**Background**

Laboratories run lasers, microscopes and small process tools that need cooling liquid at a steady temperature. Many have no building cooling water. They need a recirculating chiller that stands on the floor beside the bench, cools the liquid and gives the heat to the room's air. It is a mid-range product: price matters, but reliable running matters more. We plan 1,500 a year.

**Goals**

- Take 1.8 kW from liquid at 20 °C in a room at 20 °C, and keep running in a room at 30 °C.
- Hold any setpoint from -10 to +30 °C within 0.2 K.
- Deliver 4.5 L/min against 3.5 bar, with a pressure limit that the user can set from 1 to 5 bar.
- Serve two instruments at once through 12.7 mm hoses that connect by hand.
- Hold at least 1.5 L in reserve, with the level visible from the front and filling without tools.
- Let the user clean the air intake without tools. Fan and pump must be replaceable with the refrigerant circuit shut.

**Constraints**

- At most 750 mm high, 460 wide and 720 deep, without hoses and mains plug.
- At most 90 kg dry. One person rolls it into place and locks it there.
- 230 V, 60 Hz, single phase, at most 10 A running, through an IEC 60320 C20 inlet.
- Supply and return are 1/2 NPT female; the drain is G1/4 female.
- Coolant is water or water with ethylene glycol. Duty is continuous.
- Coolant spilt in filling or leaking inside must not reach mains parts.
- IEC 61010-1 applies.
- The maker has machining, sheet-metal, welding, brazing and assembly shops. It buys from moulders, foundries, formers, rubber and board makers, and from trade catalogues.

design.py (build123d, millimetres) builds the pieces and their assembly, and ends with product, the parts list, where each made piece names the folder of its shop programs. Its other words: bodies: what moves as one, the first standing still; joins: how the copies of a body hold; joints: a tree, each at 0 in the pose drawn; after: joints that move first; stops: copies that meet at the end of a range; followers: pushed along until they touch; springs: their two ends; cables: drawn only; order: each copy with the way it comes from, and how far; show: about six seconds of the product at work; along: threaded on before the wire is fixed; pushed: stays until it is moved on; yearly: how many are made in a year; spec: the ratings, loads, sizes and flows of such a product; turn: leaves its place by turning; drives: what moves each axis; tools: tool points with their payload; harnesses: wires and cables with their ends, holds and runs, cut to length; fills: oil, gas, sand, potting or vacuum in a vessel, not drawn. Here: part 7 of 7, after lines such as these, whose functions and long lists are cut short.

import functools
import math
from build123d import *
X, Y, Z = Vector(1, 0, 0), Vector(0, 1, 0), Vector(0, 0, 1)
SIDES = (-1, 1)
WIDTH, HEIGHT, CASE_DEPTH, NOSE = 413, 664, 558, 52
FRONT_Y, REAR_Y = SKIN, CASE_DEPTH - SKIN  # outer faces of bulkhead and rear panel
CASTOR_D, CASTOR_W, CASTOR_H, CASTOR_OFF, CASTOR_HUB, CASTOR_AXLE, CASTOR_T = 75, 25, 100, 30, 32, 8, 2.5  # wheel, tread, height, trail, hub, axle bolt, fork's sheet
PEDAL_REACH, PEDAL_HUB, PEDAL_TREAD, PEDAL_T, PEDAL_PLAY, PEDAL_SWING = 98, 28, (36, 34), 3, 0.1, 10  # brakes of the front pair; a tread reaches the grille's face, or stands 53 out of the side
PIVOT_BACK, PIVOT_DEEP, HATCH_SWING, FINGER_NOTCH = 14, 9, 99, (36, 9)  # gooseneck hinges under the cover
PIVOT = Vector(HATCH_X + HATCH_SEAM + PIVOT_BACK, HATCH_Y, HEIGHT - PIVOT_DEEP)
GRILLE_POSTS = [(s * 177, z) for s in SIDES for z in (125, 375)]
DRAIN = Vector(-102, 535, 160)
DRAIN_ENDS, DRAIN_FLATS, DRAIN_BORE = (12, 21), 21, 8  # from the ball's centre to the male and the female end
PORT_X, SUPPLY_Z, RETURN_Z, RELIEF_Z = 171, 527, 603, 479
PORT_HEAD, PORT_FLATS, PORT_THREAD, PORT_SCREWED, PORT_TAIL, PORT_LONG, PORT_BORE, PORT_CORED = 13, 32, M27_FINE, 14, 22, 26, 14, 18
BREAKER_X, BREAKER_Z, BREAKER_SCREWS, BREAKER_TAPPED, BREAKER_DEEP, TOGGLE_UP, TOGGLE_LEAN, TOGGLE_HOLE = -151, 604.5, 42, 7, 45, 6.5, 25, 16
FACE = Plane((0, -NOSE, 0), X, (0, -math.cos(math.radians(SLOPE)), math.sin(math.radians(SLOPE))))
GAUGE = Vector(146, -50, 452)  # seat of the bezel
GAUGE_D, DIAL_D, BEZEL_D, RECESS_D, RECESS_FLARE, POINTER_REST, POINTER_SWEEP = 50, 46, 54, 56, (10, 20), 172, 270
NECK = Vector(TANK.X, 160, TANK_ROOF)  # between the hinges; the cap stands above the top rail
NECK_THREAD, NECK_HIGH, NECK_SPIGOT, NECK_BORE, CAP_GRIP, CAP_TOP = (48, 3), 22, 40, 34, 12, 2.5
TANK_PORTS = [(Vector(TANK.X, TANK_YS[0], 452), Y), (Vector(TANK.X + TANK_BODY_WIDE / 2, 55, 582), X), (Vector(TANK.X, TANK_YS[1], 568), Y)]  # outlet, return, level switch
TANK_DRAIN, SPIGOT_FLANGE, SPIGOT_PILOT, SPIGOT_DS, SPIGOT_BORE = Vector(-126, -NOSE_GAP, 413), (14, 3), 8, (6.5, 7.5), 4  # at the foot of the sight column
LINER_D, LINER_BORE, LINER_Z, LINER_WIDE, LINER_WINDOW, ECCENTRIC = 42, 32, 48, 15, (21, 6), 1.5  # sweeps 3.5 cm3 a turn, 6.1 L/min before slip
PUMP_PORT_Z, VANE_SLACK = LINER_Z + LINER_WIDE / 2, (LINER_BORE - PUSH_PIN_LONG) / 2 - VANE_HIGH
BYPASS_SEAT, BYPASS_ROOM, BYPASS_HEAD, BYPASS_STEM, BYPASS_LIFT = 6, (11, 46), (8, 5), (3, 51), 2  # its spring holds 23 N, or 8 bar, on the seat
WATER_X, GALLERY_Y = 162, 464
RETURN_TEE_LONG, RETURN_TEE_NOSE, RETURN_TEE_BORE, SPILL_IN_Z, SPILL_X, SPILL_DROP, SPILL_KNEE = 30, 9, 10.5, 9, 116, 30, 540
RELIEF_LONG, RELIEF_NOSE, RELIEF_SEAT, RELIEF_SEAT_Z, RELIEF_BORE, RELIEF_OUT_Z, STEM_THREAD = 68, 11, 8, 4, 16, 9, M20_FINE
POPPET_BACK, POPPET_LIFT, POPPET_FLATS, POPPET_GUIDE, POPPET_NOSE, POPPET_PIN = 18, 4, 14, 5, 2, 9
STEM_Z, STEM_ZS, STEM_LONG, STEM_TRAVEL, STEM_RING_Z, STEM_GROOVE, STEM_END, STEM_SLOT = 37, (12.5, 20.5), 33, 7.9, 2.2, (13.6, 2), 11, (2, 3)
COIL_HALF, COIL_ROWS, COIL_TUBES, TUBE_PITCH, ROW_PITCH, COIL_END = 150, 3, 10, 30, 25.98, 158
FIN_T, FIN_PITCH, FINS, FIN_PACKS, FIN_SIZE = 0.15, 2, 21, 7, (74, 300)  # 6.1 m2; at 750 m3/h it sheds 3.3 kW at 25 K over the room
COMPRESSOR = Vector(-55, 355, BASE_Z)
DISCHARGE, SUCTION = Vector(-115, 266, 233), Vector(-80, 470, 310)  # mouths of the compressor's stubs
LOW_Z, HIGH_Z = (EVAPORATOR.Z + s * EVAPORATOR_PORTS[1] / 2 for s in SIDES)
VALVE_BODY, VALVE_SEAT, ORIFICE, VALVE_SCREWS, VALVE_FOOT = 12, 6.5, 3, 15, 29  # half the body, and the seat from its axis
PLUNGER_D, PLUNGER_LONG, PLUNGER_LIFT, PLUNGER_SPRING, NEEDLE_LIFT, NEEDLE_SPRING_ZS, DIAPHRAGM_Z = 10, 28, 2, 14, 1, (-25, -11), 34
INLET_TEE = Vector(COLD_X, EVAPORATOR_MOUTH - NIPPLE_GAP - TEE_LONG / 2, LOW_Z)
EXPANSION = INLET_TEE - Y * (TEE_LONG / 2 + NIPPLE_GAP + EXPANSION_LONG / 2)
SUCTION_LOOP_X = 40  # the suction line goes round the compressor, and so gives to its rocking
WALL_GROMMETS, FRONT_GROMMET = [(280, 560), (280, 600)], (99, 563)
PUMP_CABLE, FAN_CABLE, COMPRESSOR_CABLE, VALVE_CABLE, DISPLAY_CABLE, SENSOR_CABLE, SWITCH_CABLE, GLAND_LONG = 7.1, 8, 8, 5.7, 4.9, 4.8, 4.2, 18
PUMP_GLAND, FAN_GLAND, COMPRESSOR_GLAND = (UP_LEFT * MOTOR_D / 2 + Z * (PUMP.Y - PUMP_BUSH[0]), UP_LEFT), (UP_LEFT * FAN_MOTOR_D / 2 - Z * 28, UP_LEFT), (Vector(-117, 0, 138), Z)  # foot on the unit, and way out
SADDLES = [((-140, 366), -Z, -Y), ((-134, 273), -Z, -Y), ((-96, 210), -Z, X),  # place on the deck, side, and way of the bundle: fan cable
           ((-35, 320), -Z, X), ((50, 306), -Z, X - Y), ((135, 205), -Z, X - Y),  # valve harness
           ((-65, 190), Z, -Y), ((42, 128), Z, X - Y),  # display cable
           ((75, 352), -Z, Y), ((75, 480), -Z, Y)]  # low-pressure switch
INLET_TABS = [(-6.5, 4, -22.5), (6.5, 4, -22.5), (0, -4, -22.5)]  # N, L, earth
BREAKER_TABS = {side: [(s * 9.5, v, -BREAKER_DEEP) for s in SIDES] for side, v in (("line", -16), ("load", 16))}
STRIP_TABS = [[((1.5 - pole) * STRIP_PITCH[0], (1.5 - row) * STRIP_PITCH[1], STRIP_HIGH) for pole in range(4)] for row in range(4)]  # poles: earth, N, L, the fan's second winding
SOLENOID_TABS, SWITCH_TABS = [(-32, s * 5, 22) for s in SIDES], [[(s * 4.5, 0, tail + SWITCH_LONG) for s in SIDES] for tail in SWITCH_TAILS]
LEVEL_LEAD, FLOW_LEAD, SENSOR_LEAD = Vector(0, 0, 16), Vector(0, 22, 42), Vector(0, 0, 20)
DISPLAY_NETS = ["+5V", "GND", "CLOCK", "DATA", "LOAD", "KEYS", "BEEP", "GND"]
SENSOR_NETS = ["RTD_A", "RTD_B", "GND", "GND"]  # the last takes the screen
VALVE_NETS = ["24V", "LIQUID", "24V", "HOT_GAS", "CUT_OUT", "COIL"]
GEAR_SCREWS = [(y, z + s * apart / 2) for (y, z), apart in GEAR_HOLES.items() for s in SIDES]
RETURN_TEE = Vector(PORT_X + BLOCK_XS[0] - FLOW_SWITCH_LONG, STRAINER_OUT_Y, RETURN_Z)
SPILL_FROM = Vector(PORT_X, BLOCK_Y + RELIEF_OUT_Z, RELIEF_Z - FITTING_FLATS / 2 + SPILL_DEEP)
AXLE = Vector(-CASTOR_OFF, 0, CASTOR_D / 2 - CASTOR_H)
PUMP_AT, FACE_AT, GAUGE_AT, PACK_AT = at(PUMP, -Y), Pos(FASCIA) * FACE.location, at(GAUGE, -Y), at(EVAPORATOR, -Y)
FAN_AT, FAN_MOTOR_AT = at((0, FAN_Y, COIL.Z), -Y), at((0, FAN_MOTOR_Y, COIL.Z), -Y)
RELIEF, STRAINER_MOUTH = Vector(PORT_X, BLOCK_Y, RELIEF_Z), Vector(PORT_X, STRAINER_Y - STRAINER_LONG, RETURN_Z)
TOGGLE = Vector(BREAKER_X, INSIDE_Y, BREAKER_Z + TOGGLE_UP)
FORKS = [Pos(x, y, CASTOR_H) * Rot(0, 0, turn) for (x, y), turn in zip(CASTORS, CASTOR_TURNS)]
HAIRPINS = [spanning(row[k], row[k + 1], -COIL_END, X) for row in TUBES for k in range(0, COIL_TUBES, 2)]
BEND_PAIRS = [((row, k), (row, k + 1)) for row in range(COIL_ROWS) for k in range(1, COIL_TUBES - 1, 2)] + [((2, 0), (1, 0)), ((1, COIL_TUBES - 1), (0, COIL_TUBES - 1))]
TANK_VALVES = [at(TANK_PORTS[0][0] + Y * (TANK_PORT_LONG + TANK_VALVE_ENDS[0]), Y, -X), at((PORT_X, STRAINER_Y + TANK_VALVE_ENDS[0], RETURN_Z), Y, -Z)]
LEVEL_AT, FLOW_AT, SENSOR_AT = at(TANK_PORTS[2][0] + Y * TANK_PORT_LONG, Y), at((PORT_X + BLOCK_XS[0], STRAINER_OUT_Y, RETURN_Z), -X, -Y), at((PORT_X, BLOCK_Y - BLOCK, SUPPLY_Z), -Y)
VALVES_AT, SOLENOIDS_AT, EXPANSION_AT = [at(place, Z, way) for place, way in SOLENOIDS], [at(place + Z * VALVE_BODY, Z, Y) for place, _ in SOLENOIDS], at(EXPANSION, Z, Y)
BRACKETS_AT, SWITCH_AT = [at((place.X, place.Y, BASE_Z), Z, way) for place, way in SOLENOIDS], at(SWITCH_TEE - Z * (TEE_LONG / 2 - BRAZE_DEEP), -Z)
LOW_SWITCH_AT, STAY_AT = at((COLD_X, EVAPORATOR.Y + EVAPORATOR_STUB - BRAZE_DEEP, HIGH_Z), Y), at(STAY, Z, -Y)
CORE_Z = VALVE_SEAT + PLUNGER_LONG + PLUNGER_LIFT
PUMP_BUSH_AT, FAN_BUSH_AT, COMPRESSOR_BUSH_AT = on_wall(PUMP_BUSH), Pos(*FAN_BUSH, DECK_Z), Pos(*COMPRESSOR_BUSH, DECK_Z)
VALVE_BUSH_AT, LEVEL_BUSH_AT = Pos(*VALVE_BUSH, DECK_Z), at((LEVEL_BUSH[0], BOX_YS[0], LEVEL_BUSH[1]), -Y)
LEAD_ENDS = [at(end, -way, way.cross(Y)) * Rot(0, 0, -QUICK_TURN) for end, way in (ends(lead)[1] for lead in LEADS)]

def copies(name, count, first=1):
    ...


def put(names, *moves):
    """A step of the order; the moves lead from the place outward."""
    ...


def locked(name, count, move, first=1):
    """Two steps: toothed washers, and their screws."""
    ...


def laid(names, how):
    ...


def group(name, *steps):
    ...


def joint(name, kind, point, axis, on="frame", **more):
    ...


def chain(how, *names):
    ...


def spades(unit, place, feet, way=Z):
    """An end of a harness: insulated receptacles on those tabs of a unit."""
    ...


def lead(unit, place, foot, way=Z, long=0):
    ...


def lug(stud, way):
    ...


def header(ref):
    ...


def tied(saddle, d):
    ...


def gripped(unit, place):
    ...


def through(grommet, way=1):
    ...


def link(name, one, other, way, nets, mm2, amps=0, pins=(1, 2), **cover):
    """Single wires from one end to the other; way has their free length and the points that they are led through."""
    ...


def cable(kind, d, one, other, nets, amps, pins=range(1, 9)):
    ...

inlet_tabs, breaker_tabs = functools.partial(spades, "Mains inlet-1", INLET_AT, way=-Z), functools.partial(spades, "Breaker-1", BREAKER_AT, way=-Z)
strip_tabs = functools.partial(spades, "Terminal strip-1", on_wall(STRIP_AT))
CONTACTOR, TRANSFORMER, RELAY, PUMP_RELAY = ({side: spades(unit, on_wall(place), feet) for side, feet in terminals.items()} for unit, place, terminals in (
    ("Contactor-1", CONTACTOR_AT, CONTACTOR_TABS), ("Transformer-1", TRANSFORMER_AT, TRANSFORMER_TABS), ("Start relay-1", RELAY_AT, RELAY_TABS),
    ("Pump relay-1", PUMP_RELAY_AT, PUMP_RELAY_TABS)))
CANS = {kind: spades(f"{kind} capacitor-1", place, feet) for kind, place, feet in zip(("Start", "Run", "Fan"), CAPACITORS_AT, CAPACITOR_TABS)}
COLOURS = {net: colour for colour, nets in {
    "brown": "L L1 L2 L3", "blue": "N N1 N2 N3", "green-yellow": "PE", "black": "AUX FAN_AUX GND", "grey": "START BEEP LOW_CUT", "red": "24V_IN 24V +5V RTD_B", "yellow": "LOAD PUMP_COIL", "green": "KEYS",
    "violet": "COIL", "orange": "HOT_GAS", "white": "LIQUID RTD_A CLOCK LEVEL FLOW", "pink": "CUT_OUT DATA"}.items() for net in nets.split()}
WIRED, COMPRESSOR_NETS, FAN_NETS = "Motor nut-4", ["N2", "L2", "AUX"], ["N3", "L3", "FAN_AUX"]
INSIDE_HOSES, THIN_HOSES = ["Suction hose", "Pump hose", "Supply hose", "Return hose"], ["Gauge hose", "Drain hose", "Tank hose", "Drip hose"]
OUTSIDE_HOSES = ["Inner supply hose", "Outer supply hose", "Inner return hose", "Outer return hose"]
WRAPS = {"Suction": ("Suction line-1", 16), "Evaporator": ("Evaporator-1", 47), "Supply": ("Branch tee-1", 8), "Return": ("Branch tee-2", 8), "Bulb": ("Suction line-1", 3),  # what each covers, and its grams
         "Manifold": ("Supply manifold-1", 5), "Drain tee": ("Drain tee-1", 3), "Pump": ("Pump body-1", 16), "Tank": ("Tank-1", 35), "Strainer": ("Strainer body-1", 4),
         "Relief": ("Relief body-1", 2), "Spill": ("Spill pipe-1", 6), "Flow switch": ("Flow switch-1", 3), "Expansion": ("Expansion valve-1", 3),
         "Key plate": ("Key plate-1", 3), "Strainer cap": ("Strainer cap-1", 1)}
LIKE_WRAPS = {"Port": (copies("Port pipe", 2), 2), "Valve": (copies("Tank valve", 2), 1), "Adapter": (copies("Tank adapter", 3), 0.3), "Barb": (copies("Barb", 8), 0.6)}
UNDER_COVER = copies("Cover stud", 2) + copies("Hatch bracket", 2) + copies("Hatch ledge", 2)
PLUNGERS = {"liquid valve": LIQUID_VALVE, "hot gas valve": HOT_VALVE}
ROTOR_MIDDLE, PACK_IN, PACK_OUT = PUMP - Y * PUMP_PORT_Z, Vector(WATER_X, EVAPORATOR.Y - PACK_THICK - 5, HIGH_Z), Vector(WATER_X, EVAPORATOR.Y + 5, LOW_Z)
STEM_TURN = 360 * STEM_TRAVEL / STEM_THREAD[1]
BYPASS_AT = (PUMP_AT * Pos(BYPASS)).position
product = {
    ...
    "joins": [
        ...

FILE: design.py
        *[[name, "Deck-1", "snap"] for name in copies("Tie saddle", len(SADDLES)) + copies("Hose grommet", 2) + copies("Tank hose clip", 2) + ["Hose clip-1", "Fan cable bush-1", "Compressor cable bush-1", "Valve cable bush-1"]],
        *[join for name in copies("Line clip", 2) for join in chain("snap", "Receiver line-1", name, "Base pan-1")],
        ["Drip grommet-1", "Base pan-1", "snap"],
        *[[name, "Electrical box-1", "snap"] for name in copies("Cable grommet", 2) + ["Pump cable bush-1", "Level cable bush-1", "Tie saddle-11"]],
        # stud welds and spot welds
        *[[name, "Grille-1", "weld"] for name in copies("Grille post", 4)],
        *[[name, "Centre cover-1", "weld"] for name in copies("Centre post", 2)],
        *[[name, "Top cover-1", "weld"] for name in UNDER_COVER],
        *[[name, "Hatch-1", "weld"] for name in copies("Hatch arm", 2)],
        # spin welds
        *[[name, "Tank-1", "weld"] for name in copies("Tank boss", 3) + copies("Tank lug", 2) + ["Filler neck-1", "Tank spigot-1"]],
        ["Tank spigot-2", "Drip tray-1", "weld"],
        ["Cap gasket-1", "Tank cap-1", "glue"],
        *chain("glue", "Display window-1", "Overlay-1", "Fascia-1"),
        ["Stem circlip-1", "Relief body-1", "snap"],
        *chain("clamp", "Pump body-1", "Band clamp-1", "Pump motor-1"),
        # the hairpins are expanded from inside into the fins' collars and the end plates
        *[[name, sheet, "crimp"] for name in copies("Hairpin", len(HAIRPINS)) for sheet in copies("Fin pack", FIN_PACKS) + copies("End plate", 2)],
        # brazed by torch, with phosphor copper on copper and silver alloy on brass and steel
        *[[f"Return bend-{n}", f"Hairpin-{(row * COIL_TUBES + k) // 2 + 1}", "solder"] for n, pair in enumerate(BEND_PAIRS, 1) for row, k in pair],
        *chain("solder", "Compressor-1", "Discharge line-1", "Line tee-1", "Nipple-5", "Line tee-2", "Condenser line-1", f"Hairpin-{len(HAIRPINS)}"),
        *chain("solder", "Hairpin-1", "Receiver line-1", "Receiver-1", "Nipple-1", "Drier-1", "Nipple-2", "Solenoid valve-1", "Liquid line-1", "Expansion valve-1", "Nipple-4", "Line tee-3", "Nipple-3",
               "Evaporator-1", "Suction line-1", "Compressor-1"),
        *chain("solder", "Line tee-2", "Hot gas line-1", "Solenoid valve-2", "Bypass line-1", "Line tee-3"),
        ["Pressure switch-1", "Line tee-1", "solder"],
        ["Low pressure switch-1", "Evaporator-1", "solder"],
        ["Discharge clip-1", "Discharge sleeve-1", "clamp"],
        # tin-antimony solder, each pair alone on the bench
        *[[f"Port pipe-{k}", f"Port-{k}", "solder"] for k in (1, 2)],
        ["Spill pipe-1", "Relief body-1", "solder"],
        ["Spill union-1", "Spill pipe-1", "crimp"],  # the nut closes an olive on the pipe, and can be undone
        *[[f"Port union-{k}", f"Port pipe-{k}", "crimp"] for k in (1, 2)],
        *[[f"Solenoid coil-{k}", f"Solenoid valve-{k}", "press"] for k in (1, 2)],  # each slips on, and its own clip holds it
        *[["Bulb strap-1", name, "tie"] for name in ("Sensing bulb-1", "Suction line-1")],  # drawn tight by its own screw
        *[[f"{wrap} wrap-1", name, "glue"] for wrap, (name, _) in WRAPS.items() if wrap != "Tank"],  # no adhesive takes on the tank; its bosses hold its wrap
        *[[f"{wrap} wrap-{k}", name, "glue"] for wrap, (names, _) in LIKE_WRAPS.items() for k, name in enumerate(names, 1)],
        *[[name, "Electrical box-1", "glue"] for name in ("Box seal-1", "Roof seal-1")],
        # the hoses are pushed over barbs by hand, and their clamps hold them
        *[join for k in range(8) for join in ([f"{INSIDE_HOSES[k // 2]}-1", f"Barb-{k + 1}", "press"], [f"Hose clamp-{k + 1}", f"{INSIDE_HOSES[k // 2]}-1", "crimp"])],
        *[join for k, barb in enumerate(("Female barb-1", "Small barb-1", "Female barb-2", "Small barb-2", "Tank spigot-1", "Sump elbow-1", "Tank spigot-2"))
          for join in ([f"{THIN_HOSES[k // 2]}-1", barb, "press"], [f"Small hose clamp-{k + 1}", f"{THIN_HOSES[k // 2]}-1", "crimp"])],
        *[join for k, hose in enumerate(OUTSIDE_HOSES, 1) for join in chain("press", f"Elbow barb-{k}", f"{hose}-1", f"Quick coupling-{k}")],
        *[[name, f"{OUTSIDE_HOSES[k // 2]}-1", "crimp"] for k, name in enumerate(copies("Hose clamp", 8, 9))],
    ],
    "joints": [
        joint("pump", "hinge", ROTOR_MIDDLE, Y),
        *[joint(f"vane pair {k}", "slide", ROTOR_MIDDLE, way, "pump", range=[-ECCENTRIC * (1 + way.Z) - VANE_SLACK, ECCENTRIC * (1 - way.Z) + VANE_SLACK]) for k, way in enumerate((X, Z), 1)],
        joint("fan", "hinge", FAN_MOTOR_AT.position, -Y),
        joint("hatch", "hinge", PIVOT, Y, range=[0, HATCH_SWING]),
        joint("cap", "screw", NECK + Z * NECK_HIGH, Z, pitch=NECK_THREAD[1], range=[0, 360 * CAP_GRIP / NECK_THREAD[1]], comes_out=True, after={"hatch": HATCH_SWING}),
        joint("grille", "slide", Vector(GRILLE_POSTS[0][0], FRONT_Y, GRILLE_POSTS[0][1]), -Y, range=[0, 150], comes_out=True, holds_by=["Grille socket-1", "Grille post-1"]),
        joint("relief stem", "screw", RELIEF + Y * RELIEF_LONG, Y, pitch=STEM_THREAD[1], range=[0, STEM_TURN]),
        joint("poppet", "slide", RELIEF + Y * POPPET_BACK, Y, range=[0, POPPET_LIFT], holds_by="load"),
        joint("bypass", "slide", BYPASS_AT - X * BYPASS_ROOM[1], -X, range=[0, BYPASS_LIFT], holds_by="load"),
        *[joint(name, "slide", place + Z * (VALVE_SEAT + PLUNGER_LONG / 2), Z, range=[0, PLUNGER_LIFT]) for name, place in PLUNGERS.items()],
        joint("needle", "slide", EXPANSION + Z * DIAPHRAGM_Z / 2, -Z, range=[0, NEEDLE_LIFT], holds_by="load"),
        joint("drain", "hinge", DRAIN, Z, range=[0, 90], holds_by=["Drain valve-1", "Drain lever-1"]),
        *[joint(f"tank valve {k}", "hinge", place.position, -place.y_axis.direction, range=[0, 90], holds_by=[f"Tank valve-{k}", f"Tank valve lever-{k}"]) for k, place in enumerate(TANK_VALVES, 1)],
        joint("pointer", "hinge", GAUGE, Y, range=[0, POINTER_SWEEP], holds_by="load"),  # the gauge's own Bourdon tube turns it
        joint("breaker", "hinge", TOGGLE, X, range=[0, 2 * TOGGLE_LEAN], holds_by=["Breaker-1", "Breaker toggle-1"]),
        *[joint(f"swivel {k}", "hinge", fork.position, Z) for k, fork in enumerate(FORKS, 1)],
        *[joint(f"wheel {k}", "hinge", (fork * Pos(AXLE)).position, fork.y_axis.direction, f"swivel {k}") for k, fork in enumerate(FORKS, 1)],
        *[joint(f"brake {k}", "hinge", (fork * Pos(AXLE - Y * (CASTOR_HUB / 2 + 1.5 * CASTOR_T))).position, -fork.y_axis.direction, f"swivel {k}", range=[0, PEDAL_SWING],
                holds_by=[f"Brake castor fork-{k}", f"Brake pedal-{k}"]) for k, fork in enumerate(FORKS[:2], 1)],
    ],
    "stops": [
        {"joint": "hatch", "at": 0, "between": ["Hatch-1", "Hatch ledge-1"]},
        {"joint": "hatch", "at": HATCH_SWING, "between": ["Hatch arm-1", "Hatch bracket-1"]},
        {"joint": "poppet", "at": 0, "between": ["Poppet-1", "Relief body-1"]},
        {"joint": "poppet", "at": POPPET_LIFT, "between": ["Poppet-1", "Relief stem-1"]},
        {"joint": "relief stem", "at": 0, "between": ["Relief stem-1", "Relief body-1"]},
        {"joint": "relief stem", "at": STEM_TURN, "between": ["Relief stem-1", "Stem circlip-1"]},
        *[{"joint": name, "at": end, "between": [f"Valve plunger-{k}", f"Solenoid valve-{k}"]} for k, name in enumerate(PLUNGERS, 1) for end in (0, PLUNGER_LIFT)],
        *[{"joint": "needle", "at": end, "between": ["Expansion needle-1", "Expansion valve-1"]} for end in (0, NEEDLE_LIFT)],
        *[{"joint": "bypass", "at": end, "between": ["Bypass poppet-1", "Pump body-1"]} for end in (0, BYPASS_LIFT)],
        {"joint": "cap", "at": 0, "between": ["Cap gasket-1", "Filler neck-1"]},
        {"joint": "grille", "at": 0, "between": ["Grille post-1", "Grille socket-1"]},
    ],
    "followers": [{"joint": f"vane pair {k}", "between": [f"Vane-{k}", "Pump body-1"], "pushed": True} for k in (1, 2)],
    "springs": [
        {"copy": "Relief spring-1", "from": ["poppet", RELIEF + Y * POPPET_BACK], "to": ["relief stem", RELIEF + Y * STEM_Z]},
        {"copy": "Bypass spring-1", "from": ["bypass", BYPASS_AT - X * BYPASS_HEAD[1]], "to": ["frame", BYPASS_AT - X * BYPASS_ROOM[1]]},
        *[{"copy": f"Plunger spring-{k}", "from": [name, place + Z * (CORE_Z - PLUNGER_SPRING)], "to": ["frame", place + Z * CORE_Z]} for k, (name, place) in enumerate(PLUNGERS.items(), 1)],
        {"copy": "Superheat spring-1", "from": ["frame", EXPANSION + Z * NEEDLE_SPRING_ZS[0]], "to": ["needle", EXPANSION + Z * NEEDLE_SPRING_ZS[1]]},
    ],
    "drives": [
        {"joint": "pump", "by": ["Pump motor-1", "Pump motor shaft-1"], "rated": 1.38, "peak": 3.5, "speed": 1725 * 6, "brake": False},
        {"joint": "fan", "by": ["Fan motor-1", "Fan shaft-1"], "rated": 0.24, "peak": 0.36, "speed": 1550 * 6, "brake": False},
        # at the cut-out's 19 bar the orifice takes 13.5 N, and the spring 2
        *[{"joint": name, "by": [f"Solenoid coil-{k}", f"Valve plunger-{k}"], "rated": 18, "peak": 25, "speed": 100, "brake": False} for k, name in enumerate(PLUNGERS, 1)],
    ],
    "tools": [{"on": "Port-1", "at": [PORT_X, REAR_Y + PORT_HEAD, SUPPLY_Z], "payload_kg": 2}],  # the supply port and the filled hoses that hang on it
    # Supplies
    #   230 V 60 Hz, 9 A: C20 inlet (L, N) and two-pole 12 A breaker (L1, N1) in 2.5 mm2; contactor (L2, N2) and pump relay (L3, N3) in 1.5 mm2, which bears 13 A
    #   earth: from the inlet to a stud of its own in the deck; by wire to the rear panel, by rivets on masked seats to the frame, by toothed washers to the covers
    #   24 V AC, 1.6 A: control transformer, fed from the contactor's line side, to the fuse on the power board
    #   5 V DC, 0.3 A: step-down converter on the power board, to the display board
    # Loads, each with its drive and cable
    #   compressor, 6 A: contactor, start relay, start and run capacitors; 4 x 1.5 mm2
    #   pump motor, 2.4 A: pump relay and terminal strip; 3 x 1.5 mm2
    #   fan motor, 0.4 A: pump relay, terminal strip and fan capacitor; 4 x 1.5 mm2
    #   contactor coil, 0.3 A: relay on the power board, in series with the high- and low-pressure switches; 0.5 mm2
    #   pump relay's coil, 0.1 A: solid-state relay on the power board; 0.5 mm2
    #   liquid and hot-gas solenoids, 0.4 A each: solid-state relays on the power board, in turn; 0.5 mm2
    # Inputs of the power board: three-wire Pt100 (screened), flow switch, level switch; 0.25 mm2
    # The compressor runs only while the flow is proved and the supply is above the low limit, which is +4 C until it is set lower for glycol
    # The board reads the pressure switches' line and latches a trip, while pump and fan run on
    "harnesses": [
        link("Mains", inlet_tabs(INLET_TABS[:2]), breaker_tabs(BREAKER_TABS["line"]), [150, (-162, 485, 495), (-155, 472, 570)], ["N", "L"], 2.5, 9),
        link("Mains earth", inlet_tabs(INLET_TABS[2:]), lug(1, Y), [75], ["PE"], 2.5),
        link("Panel earth", lug(5, -Z), lug(4, Y), [105, (-184, 528, 460)], ["PE"], 2.5),
        link("Contactor feed", breaker_tabs(BREAKER_TABS["load"]), CONTACTOR["line"], [80, (-158, 455, 612)], ["N1", "L1"], 2.5, 9),
        link("Transformer feed", CONTACTOR["transformer"], TRANSFORMER["230 V"], [150, (-156, 428, 582), (-156, 446, 495)], ["N1", "L1"], 1.5, 0.2),
        link("Pump relay feed", CONTACTOR["pump"], PUMP_RELAY["line"], [120, (-146, 460, 590), (-142, 500, 560)], ["N1", "L1"], 1.5, 2.8),
        link("Strip feed", PUMP_RELAY["strip"], strip_tabs(STRIP_TABS[1][1:3]), [105, (-138, 524, 535), (-130, 505, 497)], ["N3", "L3"], 1.5, 2.8),
        link("Strip earth", strip_tabs(STRIP_TABS[2][:1]), lug(2, X), [70], ["PE"], 1.5),
        link("Relay feed", CONTACTOR["relay"], RELAY["feed"], [115, (-155, 420, 540), (-155, 396, 495)], ["N2", "L2"], 1.5, 6),
        link("Start capacitor", RELAY["start"], CANS["Start"], [150, (-162, 360, 500), (-160, 310, 555)], ["N2", "START"], 1.5),
        link("Run capacitor", RELAY["run"], CANS["Run"], [140, (-150, 345, 492), (-120, 300, 538)], ["N2", "AUX"], 1.5, 2.3),
        link("Fan capacitor", strip_tabs(STRIP_TABS[2][2:]), CANS["Fan"], [115, (-134, 500, 486), (-136, 520, 520)], ["L3", "FAN_AUX"], 1.5, 0.2),
        # the 24 V wires are sleeved where they pass among the mains wires
        link("Board supply", TRANSFORMER["24 V"], header("J1"), [105, (-145, 405, 495), (-125, 385, 532)], ["24V_IN", "GND"], 0.75, 1.6, cover="sleeve"),
        link("Contactor coil", CONTACTOR["coil"], header("J2"), [75, (-145, 402, 572)], ["COIL", "GND"], 0.5, 0.3, (1, 3), cover="sleeve"),
        {**link("Pump relay coil", PUMP_RELAY["coil"], header("J9"), [115, (-126, 518, 604), "tie 11", 115, (-112, 410, 620)], ["24V", "PUMP_COIL"], 0.5, 0.1, (1, 4), cover="sleeve"), "holds": tied(11, 5)},
        {"name": "Pump", "after": WIRED,
         "ends": {"motor": lead("Pump motor-1", PUMP_AT, *PUMP_GLAND, GLAND_LONG), "strip": strip_tabs(STRIP_TABS[0][:3])},
         "holds": gripped("Pump", PUMP_BUSH_AT),
         "runs": [["motor", 43, "bush", 150, (-125, 485, 570), (-135, 488, 520), "strip"]],
         "cables": [cable("3x1.5 cable", PUMP_CABLE, "motor", "strip", ["PE", "N3", "L3"], 2.4)]},
        {"name": "Fan", "after": WIRED,
         "ends": {"motor": lead("Fan motor-1", FAN_MOTOR_AT, *FAN_GLAND, GLAND_LONG), "jacket": {"by": "strip", "at": FAN_BUSH_AT.position + Z * 14, "along": Z},
                  "strip": strip_tabs(STRIP_TABS[3][1:]), "earth": strip_tabs(STRIP_TABS[3][:1])},
         "holds": {**gripped("Fan", FAN_BUSH_AT), **tied(1, FAN_CABLE), **tied(2, FAN_CABLE), **tied(3, FAN_CABLE)},
         "runs": [["motor", 145, (-62, 206, 385), "tie 3", 88, (-130, 228, 418), (-139, 250, 418), "tie 2", 96, "tie 1", 165, (-142, 425, 394), (-142, 465, 388), "bush", 14, "jacket", 52, "strip"], ["jacket", 68, (-138, 474, 470), "earth"]],
         "cables": [cable("4x1.5 cable", FAN_CABLE, "motor", "jacket", [*FAN_NETS, "PE"], 0.4)],
         "wires": [*[[net, f"jacket.{k}", f"strip.{k}", f"1.5 mm2 {COLOURS[net]}", 0.4] for k, net in enumerate(FAN_NETS, 1)], ["PE", "jacket.4", "earth.1", "1.5 mm2 green-yellow"]]},
        {"name": "Compressor", "after": WIRED,
         "ends": {"motor": lead("Compressor-1", Pos(COMPRESSOR), *COMPRESSOR_GLAND, GLAND_LONG), "jacket": {"by": "strip", "at": COMPRESSOR_BUSH_AT.position + Z * 14, "along": Z},
                  "relay": RELAY["compressor"], "earth": lug(3, -Y)},
         "holds": gripped("Compressor", COMPRESSOR_BUSH_AT),
         "runs": [["motor", 180, "bush", 14, "jacket", 47, "relay"], ["jacket", 65, (-165, 398, 460), "earth"]],
         "cables": [cable("4x1.5 cable", COMPRESSOR_CABLE, "motor", "jacket", [*COMPRESSOR_NETS, "PE"], 6)],
         "wires": [*[[net, f"jacket.{k}", f"relay.{k}", f"1.5 mm2 {COLOURS[net]}", 6] for k, net in enumerate(COMPRESSOR_NETS, 1)], ["PE", "jacket.4", "earth.1", "1.5 mm2 green-yellow"]]},
        {"name": "Valves", "after": WIRED,
         "ends": {"board": header("J3"), "liquid": spades("Solenoid coil-1", SOLENOIDS_AT[0], SOLENOID_TABS, -X), "hot gas": spades("Solenoid coil-2", SOLENOIDS_AT[1], SOLENOID_TABS, -X),
                  "cut-out": spades("Pressure switch-1", SWITCH_AT, SWITCH_TABS[0]), "low cut-out": spades("Low pressure switch-1", LOW_SWITCH_AT, SWITCH_TABS[1])},
         "holds": {**gripped("Valve", VALVE_BUSH_AT), **tied(4, 6), **tied(5, 6), **tied(6, 5), **tied(9, 4), **tied(10, 4), "fork": {"at": (155, 200, 305), "along": -Z},
                   "lagging": {"tie": "Suction wrap-1", "at": (SUCTION_LOOP_X + 14.5, 256, HIGH_Z), "along": Y}},
         "runs": [{"via": ["board", 115, (-116, 340, 515), "bush", 110, (-95, 330, 400), "tie 4", 95, "tie 5", 140, "tie 6", 135, (155, 200, 400), "fork"], "cover": "sleeve"},
                  ["tie 5", 125, (68, 238, 400), "lagging", 145, (66, 276, 335), (70, 268, 285), "liquid"], ["fork", 100, (168, 172, 250), "hot gas"], ["fork", 105, (128, 190, 258), "cut-out"],
                  ["tie 4", 130, (50, 328, 416), "tie 9", 145, (75, 420, 398), "tie 10", 120, (88, 532, 402), "low cut-out"]],
         "wires": [*[[net, f"board.{k}", pin, f"0.5 mm2 {COLOURS[net]}", 0.4]
                     for k, (net, pin) in enumerate(zip(VALVE_NETS, ("liquid.1", "liquid.2", "hot gas.1", "hot gas.2", "cut-out.1", "low cut-out.2")), 1)],
                   ["LOW_CUT", "cut-out.2", "low cut-out.1", f"0.5 mm2 {COLOURS['LOW_CUT']}", 0.4]]},
        {"name": "Display", "after": WIRED,
         "ends": {"board": header("J7"), "display": {"board": "Display board-1", "ref": "J1"}},
         "holds": {**tied(7, DISPLAY_CABLE), **tied(8, DISPLAY_CABLE)},
         "runs": [["board", 295, (-118, 303, 564), *through(1, -1), (-44, 275, 535), (-60, 250, 462), "tie 7", 140, "tie 8", 260, (92, 70, 470), (99, 45, 545), *through(3, -1), "display"]],
         "cables": [cable("8x0.14 cable", DISPLAY_CABLE, "board", "display", DISPLAY_NETS, 0.15)]},
        {"name": "Level", "after": "Tank screw-2",
         "ends": {"switch": lead("Level switch-1", LEVEL_AT, LEVEL_LEAD), "board": header("J4")},
         "holds": gripped("Level", LEVEL_BUSH_AT),
         "runs": [["switch", 33, "bush", 95, (-128, 305, 552), "board"]],
         "cables": [cable("2x0.25 cable", SWITCH_CABLE, "switch", "board", ["LEVEL", "GND"], 0.005)]},
        {"name": "Sensors", "after": "Hose clamp-8",
         "ends": {"probe": lead("Temperature sensor-1", SENSOR_AT, SENSOR_LEAD), "switch": lead("Flow switch-1", FLOW_AT, FLOW_LEAD), "Pt100": header("J6"), "flow": header("J5")},
         "holds": {"hose 1": {"tie": "Return hose-1", "at": (24, 415.4, 621), "along": (-1, -0.12, 0)}, "hose 2": {"tie": "Return hose-1", "at": (-21, 340, 616.5), "along": (0.3, -1, 0)},
                   "body": {"tie": "Flow switch wrap-1", "at": RETURN_TEE + Vector(12, -20, 2), "along": (-1, 0.1, 0.35)},
                   "fork": {"at": (-86, *WALL_GROMMETS[1]), "along": -X}},
         "runs": [["probe", 140, (160, 385, 540), (136, 386, 580), "body", 95, "hose 1", 110, (-15, 399, 620), "hose 2", 120, (-30, 290, 605), through(2)[0], "fork", 110, (-125, 312, 604), "Pt100"],
                  ["switch", 83, "hose 1"], ["fork", 71, (-112, 302, 606), "flow"]],
         "cables": [cable("3x0.25 screened cable", SENSOR_CABLE, "probe", "Pt100", SENSOR_NETS[:3], 0.001), cable("2x0.25 cable", SWITCH_CABLE, "switch", "flow", ["FLOW", "GND"], 0.005, (1, 3))]},
    ],
    "order": [
        put("Base pan"),
        put(copies("Castor stud", 16), Z * 20),
        put(copies("Stand stud", 2) + copies("Compressor stud", 4), -Z * 100),
        put(copies("Base clinch nut", 2), Z * 5, X * 30, -Z * 30),
        put(copies("Base clinch nut", 2, 3), Z * 5, -X * 30, -Z * 30),
        put("Cross beam-1", -Z * 20, -Y * 260, -Z * 50),
        put(copies("Beam rivet", 4), Z * 50),
        *[put([f"Brake castor plate-{k}", f"Brake castor fork-{k}", f"Brake castor wheel-{k}", f"Brake pedal-{k}"], -Z * 70) for k in (1, 2)],
        *[put([f"Castor plate-{k}", f"Castor fork-{k}", f"Castor wheel-{k}"], -Z * 70) for k in (1, 2)],
        *[put([name for k, name in enumerate(copies("Castor nut", 16)) if k % 4 // 2 == side], -Z * 12, X * s * 17, -Z * 80) for side, s in enumerate(SIDES)],
        group("condenser", put("Fin pack"), *[put(name, X * 20) for name in copies("Fin pack", FIN_PACKS - 1, 2)], put("End plate-1", -X * 20), put("End plate-2", X * 20),
              put(copies("Hairpin", len(HAIRPINS)), -X * 340), put(copies("Return bend", len(BEND_PAIRS)), X * 30)),
        put("@condenser", Z * 40),
        group("shroud set", put("Shroud"), put(copies("Shroud clinch nut", 4), -Y * 120)),
        put("@shroud set", Y * 20, Z * 320),
        put(copies("Shroud screw", 4), Y * 40),
        put(copies("Compressor mount", 4), Z * 40),
        put(copies("Mount sleeve", 4), Z * 40),
        put("Drip grommet", Z * 20),
        put("Compressor", Z * 320),
        put(copies("Mount washer", 4), Z * 300),
        put(copies("Compressor nut", 4), Z * 300),
        *[group(f"{name} set", put([f"Solenoid valve-{k}", f"Valve plunger-{k}", f"Plunger spring-{k}"]), put(f"{name.capitalize()} bracket", -Z * 20), *locked("Valve", 2, -Z * 130, 2 * k - 1))
          for k, name in enumerate(PLUNGERS, 1)],
        group("liquid set", put("Receiver"), put("Nipple-1", -Y * 20), put("Drier", -Y * 20), put("Nipple-2", -Y * 20), put("@liquid valve set", -Y * 20), put("Liquid line", -Y * 20)),
        # brazed together in a jig, and lowered on to the base and the compressor's stub
        group("evaporator set", put("Evaporator"), put("Nipple-3", -Y * 20), put("Line tee-3", -Y * 20), put("Nipple-4", -Y * 20), put("Bypass line", X * 30),
              put(["Expansion valve", "Expansion needle", "Superheat spring", "Sensing bulb"], -Y * 80), put("@hot gas valve set", -Y * 40),
              put("Evaporator stand", Y * 80), put(copies("Evaporator nut", 2), Y * 40), put("Drain tee", Y * 30), put("Low pressure switch", Y * 20),
              put("@liquid set", -Y * 12, -Z * 24, -X * 130), put("Suction line", -Y * 12, Z * 130)),
        put("@evaporator set", Z * 320),
        put(copies("Valve bracket screw", 2), Z * 200),
        put("Receiver nut", -Z * 100),
        put(copies("Stand nut", 2), Z * 15, X * 100),
        put(copies("Valve bracket screw", 2, 3), Z * 320),
        put(copies("Line clip", 2), Z * 15, X * 40),
        group("discharge set", put("Discharge line"), put("Discharge sleeve", X * 90), put("Line tee-1", X * 20), put("Nipple-5", X * 20), put("Line tee-2", X * 20), put("Pressure switch", -Z * 20),
              put("Line hanger", -Y * 60), put("Discharge clip", Z * 60), put("Discharge clip screw", Z * 60)),
        put("@discharge set", Z * 220),
        put("Hot gas line", -Y * 12, X * 80),
        put("Condenser line", X * 60),
        put("Receiver line", X * 90),
        laid("Bulb strap", "wound"),
        put("Solenoid coil-1", Z * 200),
        put("Solenoid coil-2", Z * 220),
        laid(["Suction wrap", "Bulb wrap"], "wound"),
        laid("Evaporator wrap", "wound"),
        laid("Expansion wrap", "wound"),
        put("Barb-4", -Y * 15, Z * 60),
        put("Barb-5", Z * 200),
        put("Small barb-2", -X * 10, Z * 82, Y * 120),
        laid("Drain tee wrap", "wound"),
        group("drain set", put(["Drain valve", "Drain lever"]), put("Sump elbow", -Z * 20), put("Drain bracket", -Y * 30), put("Female barb-2", -Y * 20)),
        put("@drain set", Y * 80),
        put(copies("Drain screw", 2), Z * 12, Y * 40),
        group("front frame", put("Bulkhead"), put(copies("Grille socket", 4), -Y * 10), put(copies("Cover socket", 2), Z * 10), put("Cable grommet-3", -Y * 10)),
        put("@front frame", -Y * 60),
        put(copies("Front rivet", 5), -Y * 15),
        put(copies("Condenser screw", 4), -Y * 15),
        group("deck set", put("Deck"), put(copies("Motor stud", 4) + copies("Earth stud", 4), -Z * 50), put(copies("Toothed washer", 4), Z * 20), put(copies("Earth nut", 4), Z * 20),
              put("Cross beam-2", -Z * 40), put(copies("Beam rivet", 4, 5), Z * 30),
              put(copies("Hose grommet", 2), Z * 10), put(copies("Tie saddle", 6) + copies("Tie saddle", 2, 9) + copies("Tank hose clip", 2), -Z * 40), put([*copies("Tie saddle", 2, 7), "Hose clip"], Z * 20),
              put(["Start capacitor", "Run capacitor"], Z * 30), put(copies("Capacitor nut", 2), -Z * 40)),
        put("@deck set", Z * 60, Y * 40, Z * 230),
        put(copies("Stand screw", 2) + copies("Hanger screw", 2), Z * 240),
        # the fan goes in from the left, past the brazed lines, and comes out again for service in the same way
        group("fan unit", put(["Fan motor", "Fan shaft"]), put("Fan guard", -Y * 60), *locked("Guard", 4, -Y * 60), put("Fan", -Y * 40), put("Fan set screw", Z * 10, Y * 7.75, Z * 150)),
        put("@fan unit", Y * 25, -Z * 2.5, -X * 360),
        *[put(copies(f"Fan unit {piece}", 2, first), Y * 13, -Z * 10, X * s * 100) for s, first in zip(SIDES, (1, 3)) for piece in ("washer", "screw")],
        put("Supply hose", Z * 230),
        group("rear frame", put("Rear panel"), put(copies("Rear clinch nut", 10), -Y * 50), put("Earth stud-5", -X * 20), put("Toothed washer-5", X * 20, -Y * 30), put("Earth nut-5", X * 20, -Y * 30),
              *[step for k in (1, 2) for step in (group(f"port {k}", put(f"Port-{k}"), put(f"Port pipe-{k}", -Y * 20)), put(f"@port {k}", Y * 90))],
              put("Key plate", -Y * 90), put(copies("Port nut", 2), -Y * 90),
              group("manifold set", put("Supply manifold"), group("relief set", put("Relief body"), put("Spill pipe", -Z * 10, -X * 60)), put("@relief set", Y * 70), put("Port union-1", Y * 90)),
              put("@manifold set", -Y * 90),
              # the sealant sets with each fitting at its angle
              group("return set", put("Strainer body"), put(["Tank valve-2", "Tank valve lever-2"], Y * 20), put("Port union-2", Y * 20),
                    put("Flow switch", -X * 20), put("Return tee", -X * 20), put("Spill union", Y * 20),
                    put("Barb-7", -X * 20), put("Strainer screen", -Y * 80), put("Strainer washer", -Y * 10), put("Strainer cap", -Y * 20)), put("@return set", -Y * 100),
              put("Poppet", Y * 90), put("Relief spring", Y * 80), group("stem set", put("Relief stem"), put("Stem O-ring", -Y * 10)), put("@stem set", Y * 50), put("Stem circlip", Y * 30),
              put("Temperature sensor", -Y * 90), put("Small barb-1", -Y * 70), put("Barb-6", -Z * 30),
              *[laid(names, "wound") for names in (["Manifold wrap", "Strainer wrap"], ["Relief wrap", "Flow switch wrap", "Valve wrap-2"], [*copies("Port wrap", 2), "Spill wrap"],
                                                   ["Key plate wrap", "Strainer cap wrap"])],
              put(["Breaker", "Breaker toggle"], -Y * 7.5, Z * 5, -Y * 60), put("Breaker guard", Y * 6, -Z * 5, Y * 30), put(copies("Breaker screw", 2), Y * 30),
              put("Mains inlet", -Y * 50), put("Plug retainer", Y * 30), put(copies("Inlet screw", 2), Y * 30), put("Retainer screw", X * 30), put("Retainer nut", -X * 30)),
        put("@rear frame", Z * 31, Y * 170),
        put(copies("Rear rivet", 2), Y * 15),
        *[put(copies("Deck rivet", 4, first), X * s * 30) for s, first in zip(SIDES, (1, 5))],
        group("box set", put("Electrical box"), put(copies("Standoff", 4), X * 30), put(copies("Cable grommet", 2), X * 30), put("Tie saddle-11", -X * 130), put("Power board", -X * 100),
              put(copies("Power board screw", 4), -X * 100), put(["Transformer", "Contactor", "Pump relay", "Start relay", "Terminal strip"], -X * 130),
              put(copies("Switchgear screw", len(GEAR_SCREWS)), -X * 130), put("Box seal", -Z * 20), put("Roof seal", Z * 20)),
        put("@box set", Z * 5, -Y * 18, Z * 235),
        put(copies("Box screw", 3), Z * 150),
        put("Fan capacitor", Z * 34, -Y * 40, -X * 100),
        put("Capacitor nut-3", -Z * 40),
        group("tray set", put("Drip tray"), put("Tank spigot-2", -Z * 20)),
        put(copies("Tray spacer", 2), Z * 240),
        put("@tray set", Z * 40, -Y * 50, Z * 200),
        put(copies("Tray screw", 2), Z * 240),
        group("pump set", put(["Pump body", "Pump rotor", *copies("Vane", 4), *copies("Push pin", 2), "Bypass poppet", "Bypass spring"]), put("Barb-2", -X * 20), put("Barb-3", X * 20), put("Coupling", Y * 20),
              put(["Pump motor", "Pump motor shaft"], Y * 40), laid("Band clamp", "opened"), put("Band screw", X * 30), put("Band nut", -X * 30), laid("Pump wrap", "wound")),
        put("@pump set", Z * 14, -Y * 130, Z * 230),
        put(copies("Motor nut", 4), Z * 11),
        put("Pump cable bush", -X * 130),
        put(["Fan cable bush", "Compressor cable bush", "Valve cable bush"], Z * 24, -X * 90),
        put(copies("Earth nut", 4, 6), Z * 15, -X * 50),
        put("Earth nut-10", X * 12, -Y * 25, -X * 40),
        group("fascia set", put("Fascia"), put("Overlay", FACE.z_dir * 20), put("Display window", Y * 60), put("Key mat", -FACE.z_dir * 60), put("Display board", -FACE.z_dir * 60),
              put(copies("Display screw", 4), -FACE.z_dir * 60), put(["Gauge case", "Gauge dial", "Gauge pointer", "Gauge window"], -Y * 70), put("Gauge clamp", Y * 60), put("Female barb-1", Y * 30),
              put(copies("Fascia spacer", 4), Y * 60)),
        put("@fascia set", -Y * 30),
        put(copies("Fascia screw", 4), Y * 40, Z * 230),

        group("tank set", put("Tank"), put("Filler neck", Z * 60), *[put(f"Tank boss-{k}", way * 130) for k, (_, way) in enumerate(TANK_PORTS, 1)], put("Tank spigot", Y * 40),
              put(copies("Tank lug", 2), X * 40), put(copies("Lug insert", 2), X * 40), *[put([f"Tank {piece}-1", f"Tank {piece}-3"], Y * 130) for piece in ("O-ring", "adapter")],
              put("Level switch", Y * 80), put(["Tank valve-1", "Tank valve lever-1"], Y * 150), put("Barb-1", Y * 120), laid(["Tank wrap", "Valve wrap-1", "Adapter wrap-1", "Adapter wrap-3"], "wound"),
              laid("Tank hose", "threaded"), laid("Small hose clamp-5", "threaded")),  # the hose is drawn in ahead of the tank
        put("@tank set", -Y * 125, -Z * 20, -Y * 110),
        group("centre set", put("Centre cover"), put(copies("Centre post", 2), Y * 60)),
        put("@centre set", -Y * 60),
        put(copies("Centre cover screw", 2), Y * 35, Z * 230),
        put("Tank bracket", Z * 240),
        put(copies("Tank screw", 2), Z * 250),
        *locked("Lug", 2, X * 60),
        put("Level cable bush", -Y * 15, Z * 110),
        *[put(name, X * 15, Z * 110) for name in ("Tank O-ring-2", "Tank adapter-2", "Barb-8")],
        *[laid(hose, "threaded") for hose in INSIDE_HOSES + THIN_HOSES if hose not in ("Supply hose", "Tank hose")],
        laid(copies("Hose clamp", 8) + copies("Small hose clamp", 4) + copies("Small hose clamp", 2, 6), "threaded"),
        laid([*copies("Barb wrap", 8), "Adapter wrap-2"], "wound"),
        group("cap set", put("Tank cap"), put("Cap gasket", -Z * 20)),
        put("@cap set", Z * 50),
        *[step for k, s in enumerate(SIDES, 1) for step in (group(f"rail {k}", put(f"Top rail-{k}"), put(copies("Rail clinch nut", 2, 2 * k - 1), -Z * 30)),
                                                           put(f"@rail {k}", Z * 60), put(copies("Rail rivet", 2, 2 * k - 1), X * s * 30))],
        put(copies("Tank screw", 2, 3), -X * 30),
        put(copies("Block spacer", 4), X * 20),
        put("Carrier plate", X * 40),
        put(copies("Carrier screw", 4) + copies("Block screw", 4), X * 40),
        put("Box lid", -X * 40),
        put(copies("Box lid screw", 4), -X * 40),
        put("Access plate", Y * 30),
        *locked("Access", 8, Y * 30),
        put("Right panel", X * 50),
        put("Left panel", -X * 50),
        *locked("Upper panel", 4, Z * 40),
        *locked("Lower panel", 4, -Z * 30),
        group("top set", put("Top cover"), put(UNDER_COVER, -Z * 40), group("hatch set", put("Hatch"), put(copies("Hatch arm", 2), -Z * 30)),
              {**put("@hatch set", -X * 30, Z * 40), "turn": {"at": PIVOT, "axis": Y, "angle": 90}},
              *[put(f"Hinge rivet-{k}", Y * s * 40, -Z * 40) for k, s in enumerate(SIDES, 1)]),
        put("@top set", Z * 50),
        *locked("Top cover", 2, Y * 30),
        group("grille set", put("Grille"), put(copies("Grille post", 4), Y * 60)),
        put("@grille set", -Y * 80),
        *[step for k in (1, 2) for step in (group(f"branch {k}", put(f"Branch tee-{k}"), put(f"Elbow barb-{2 * k - 1}", -X * 20), put(f"Elbow barb-{2 * k}", X * 20)), put(f"@branch {k}", Y * 60))],
        laid(["Supply wrap", "Return wrap"], "wound"),
        *[laid(hose, "threaded") for hose in OUTSIDE_HOSES],
        *[put([f"Quick coupling-{k}", f"Coupling latch-{k}"], end.z_axis.direction * 30) for k, end in enumerate(LEAD_ENDS, 1)],
        laid(copies("Hose clamp", 8, 9), "threaded"),
    ],
    "show": [
        {"move": {"hatch": HATCH_SWING}, "seconds": 0.8},
        {"move": {"cap": 1440}, "seconds": 0.7},
        {"move": {"cap": 0}, "seconds": 0.6},
        {"move": {"hatch": 0, "breaker": 2 * TOGGLE_LEAN}, "seconds": 0.8},
        {"move": {"pump": 720, "fan": 540, "pointer": 113, "liquid valve": PLUNGER_LIFT, "needle": NEEDLE_LIFT}, "seconds": 1.6, "steady": True},
        {"move": {"pump": 1440, "fan": 1080, "pointer": 148, "poppet": 1, "liquid valve": 0, "hot gas valve": PLUNGER_LIFT}, "seconds": 1.6, "steady": True},
    ],
    "fills": [{"in": "Tank-1", "of": "water", "litres": 1.8}],
    "spec": {
        "grams": 79800,
        "size": [None, None, HEIGHT],
        "volts": 230, "watts": 1700, "bar": 5.5, "range_c": [-15, 35], "rpm": 1725,
        "loads": [{"joint": "hatch", "newtons": 100}],  # a hand that pushes the open hatch against its stop
        "meets": ["water", "ethylene glycol"],
        "wetted": ["Tank-1", "Filler neck-1", *copies("Tank boss", 3), *copies("Tank O-ring", 3), *copies("Tank adapter", 3), "Tank spigot-1", *copies("Tank valve", 2),
                   "Pump body-1", "Pump rotor-1", *copies("Vane", 4), *copies("Push pin", 2), "Bypass poppet-1", "Bypass spring-1",
                   "Evaporator-1", "Drain tee-1", "Drain valve-1", "Sump elbow-1", "Supply manifold-1", "Relief body-1", "Poppet-1", "Relief spring-1", "Relief stem-1",
                   "Stem O-ring-1", "Spill pipe-1", "Strainer body-1", "Strainer cap-1", "Strainer screen-1", "Strainer washer-1", "Return tee-1", *copies("Port", 2), *copies("Port pipe", 2),
                   *copies("Port union", 2)],
        "flows": [
            {"of": "water", "bar": 1, "in": [PORT_X, REAR_Y, RETURN_Z], "out": ROTOR_MIDDLE - X * (LINER_D / 2 + 3), "open": {"tank valve 1": 0, "tank valve 2": 0}, "shut": {"tank valve 1": 90}, "bore": 8},
            {"of": "water", "bar": 5.5, "in": ROTOR_MIDDLE + X * (LINER_D / 2 + 3), "out": PACK_IN, "bore": 8},
            {"of": "water", "bar": 5.5, "in": PACK_IN, "out": PACK_OUT},
            {"of": "water", "bar": 5.5, "in": PACK_OUT, "out": [PORT_X, REAR_Y, SUPPLY_Z], "bore": 8},
            {"of": "water", "bar": 5.5, "in": RELIEF - Y * 5, "out": SPILL_FROM - Z * 6, "open": {"poppet": POPPET_LIFT}, "shut": {"poppet": 0}},
            {"of": "water", "bar": 1, "in": SPILL_FROM - Z * 6, "out": RETURN_TEE - X * SPILL_IN_Z, "bore": 6},
            {"of": "water", "bar": 5.5, "in": [WATER_X, GALLERY_Y, LOW_Z], "out": DRAIN + Y * 18, "open": {"drain": 90}, "shut": {"drain": 0}, "bore": 3.5},
            {"of": "water", "bar": 1, "in": TANK_DRAIN, "out": DRAIN + Y * 18, "open": {"drain": 90}, "shut": {"drain": 0}, "bore": 3.5},
            {"of": "R134a", "bar": 21, "in": DISCHARGE, "out": INLET_TEE, "open": {"liquid valve": PLUNGER_LIFT, "needle": NEEDLE_LIFT}, "shut": {"liquid valve": 0}},
            {"of": "R134a", "bar": 21, "in": DISCHARGE, "out": INLET_TEE, "open": {"hot gas valve": PLUNGER_LIFT}, "shut": {"hot gas valve": 0}},
            {"of": "R134a", "bar": 10, "in": INLET_TEE, "out": SUCTION},
        ],
        "mates": [*[[f"Port-{k}", "1/2 NPT", [PORT_X, REAR_Y + PORT_HEAD, z], Y] for k, z in enumerate((SUPPLY_Z, RETURN_Z), 1)], ["Drain valve-1", "G1/4", DRAIN + Y * DRAIN_ENDS[1], Y]],
    },
}
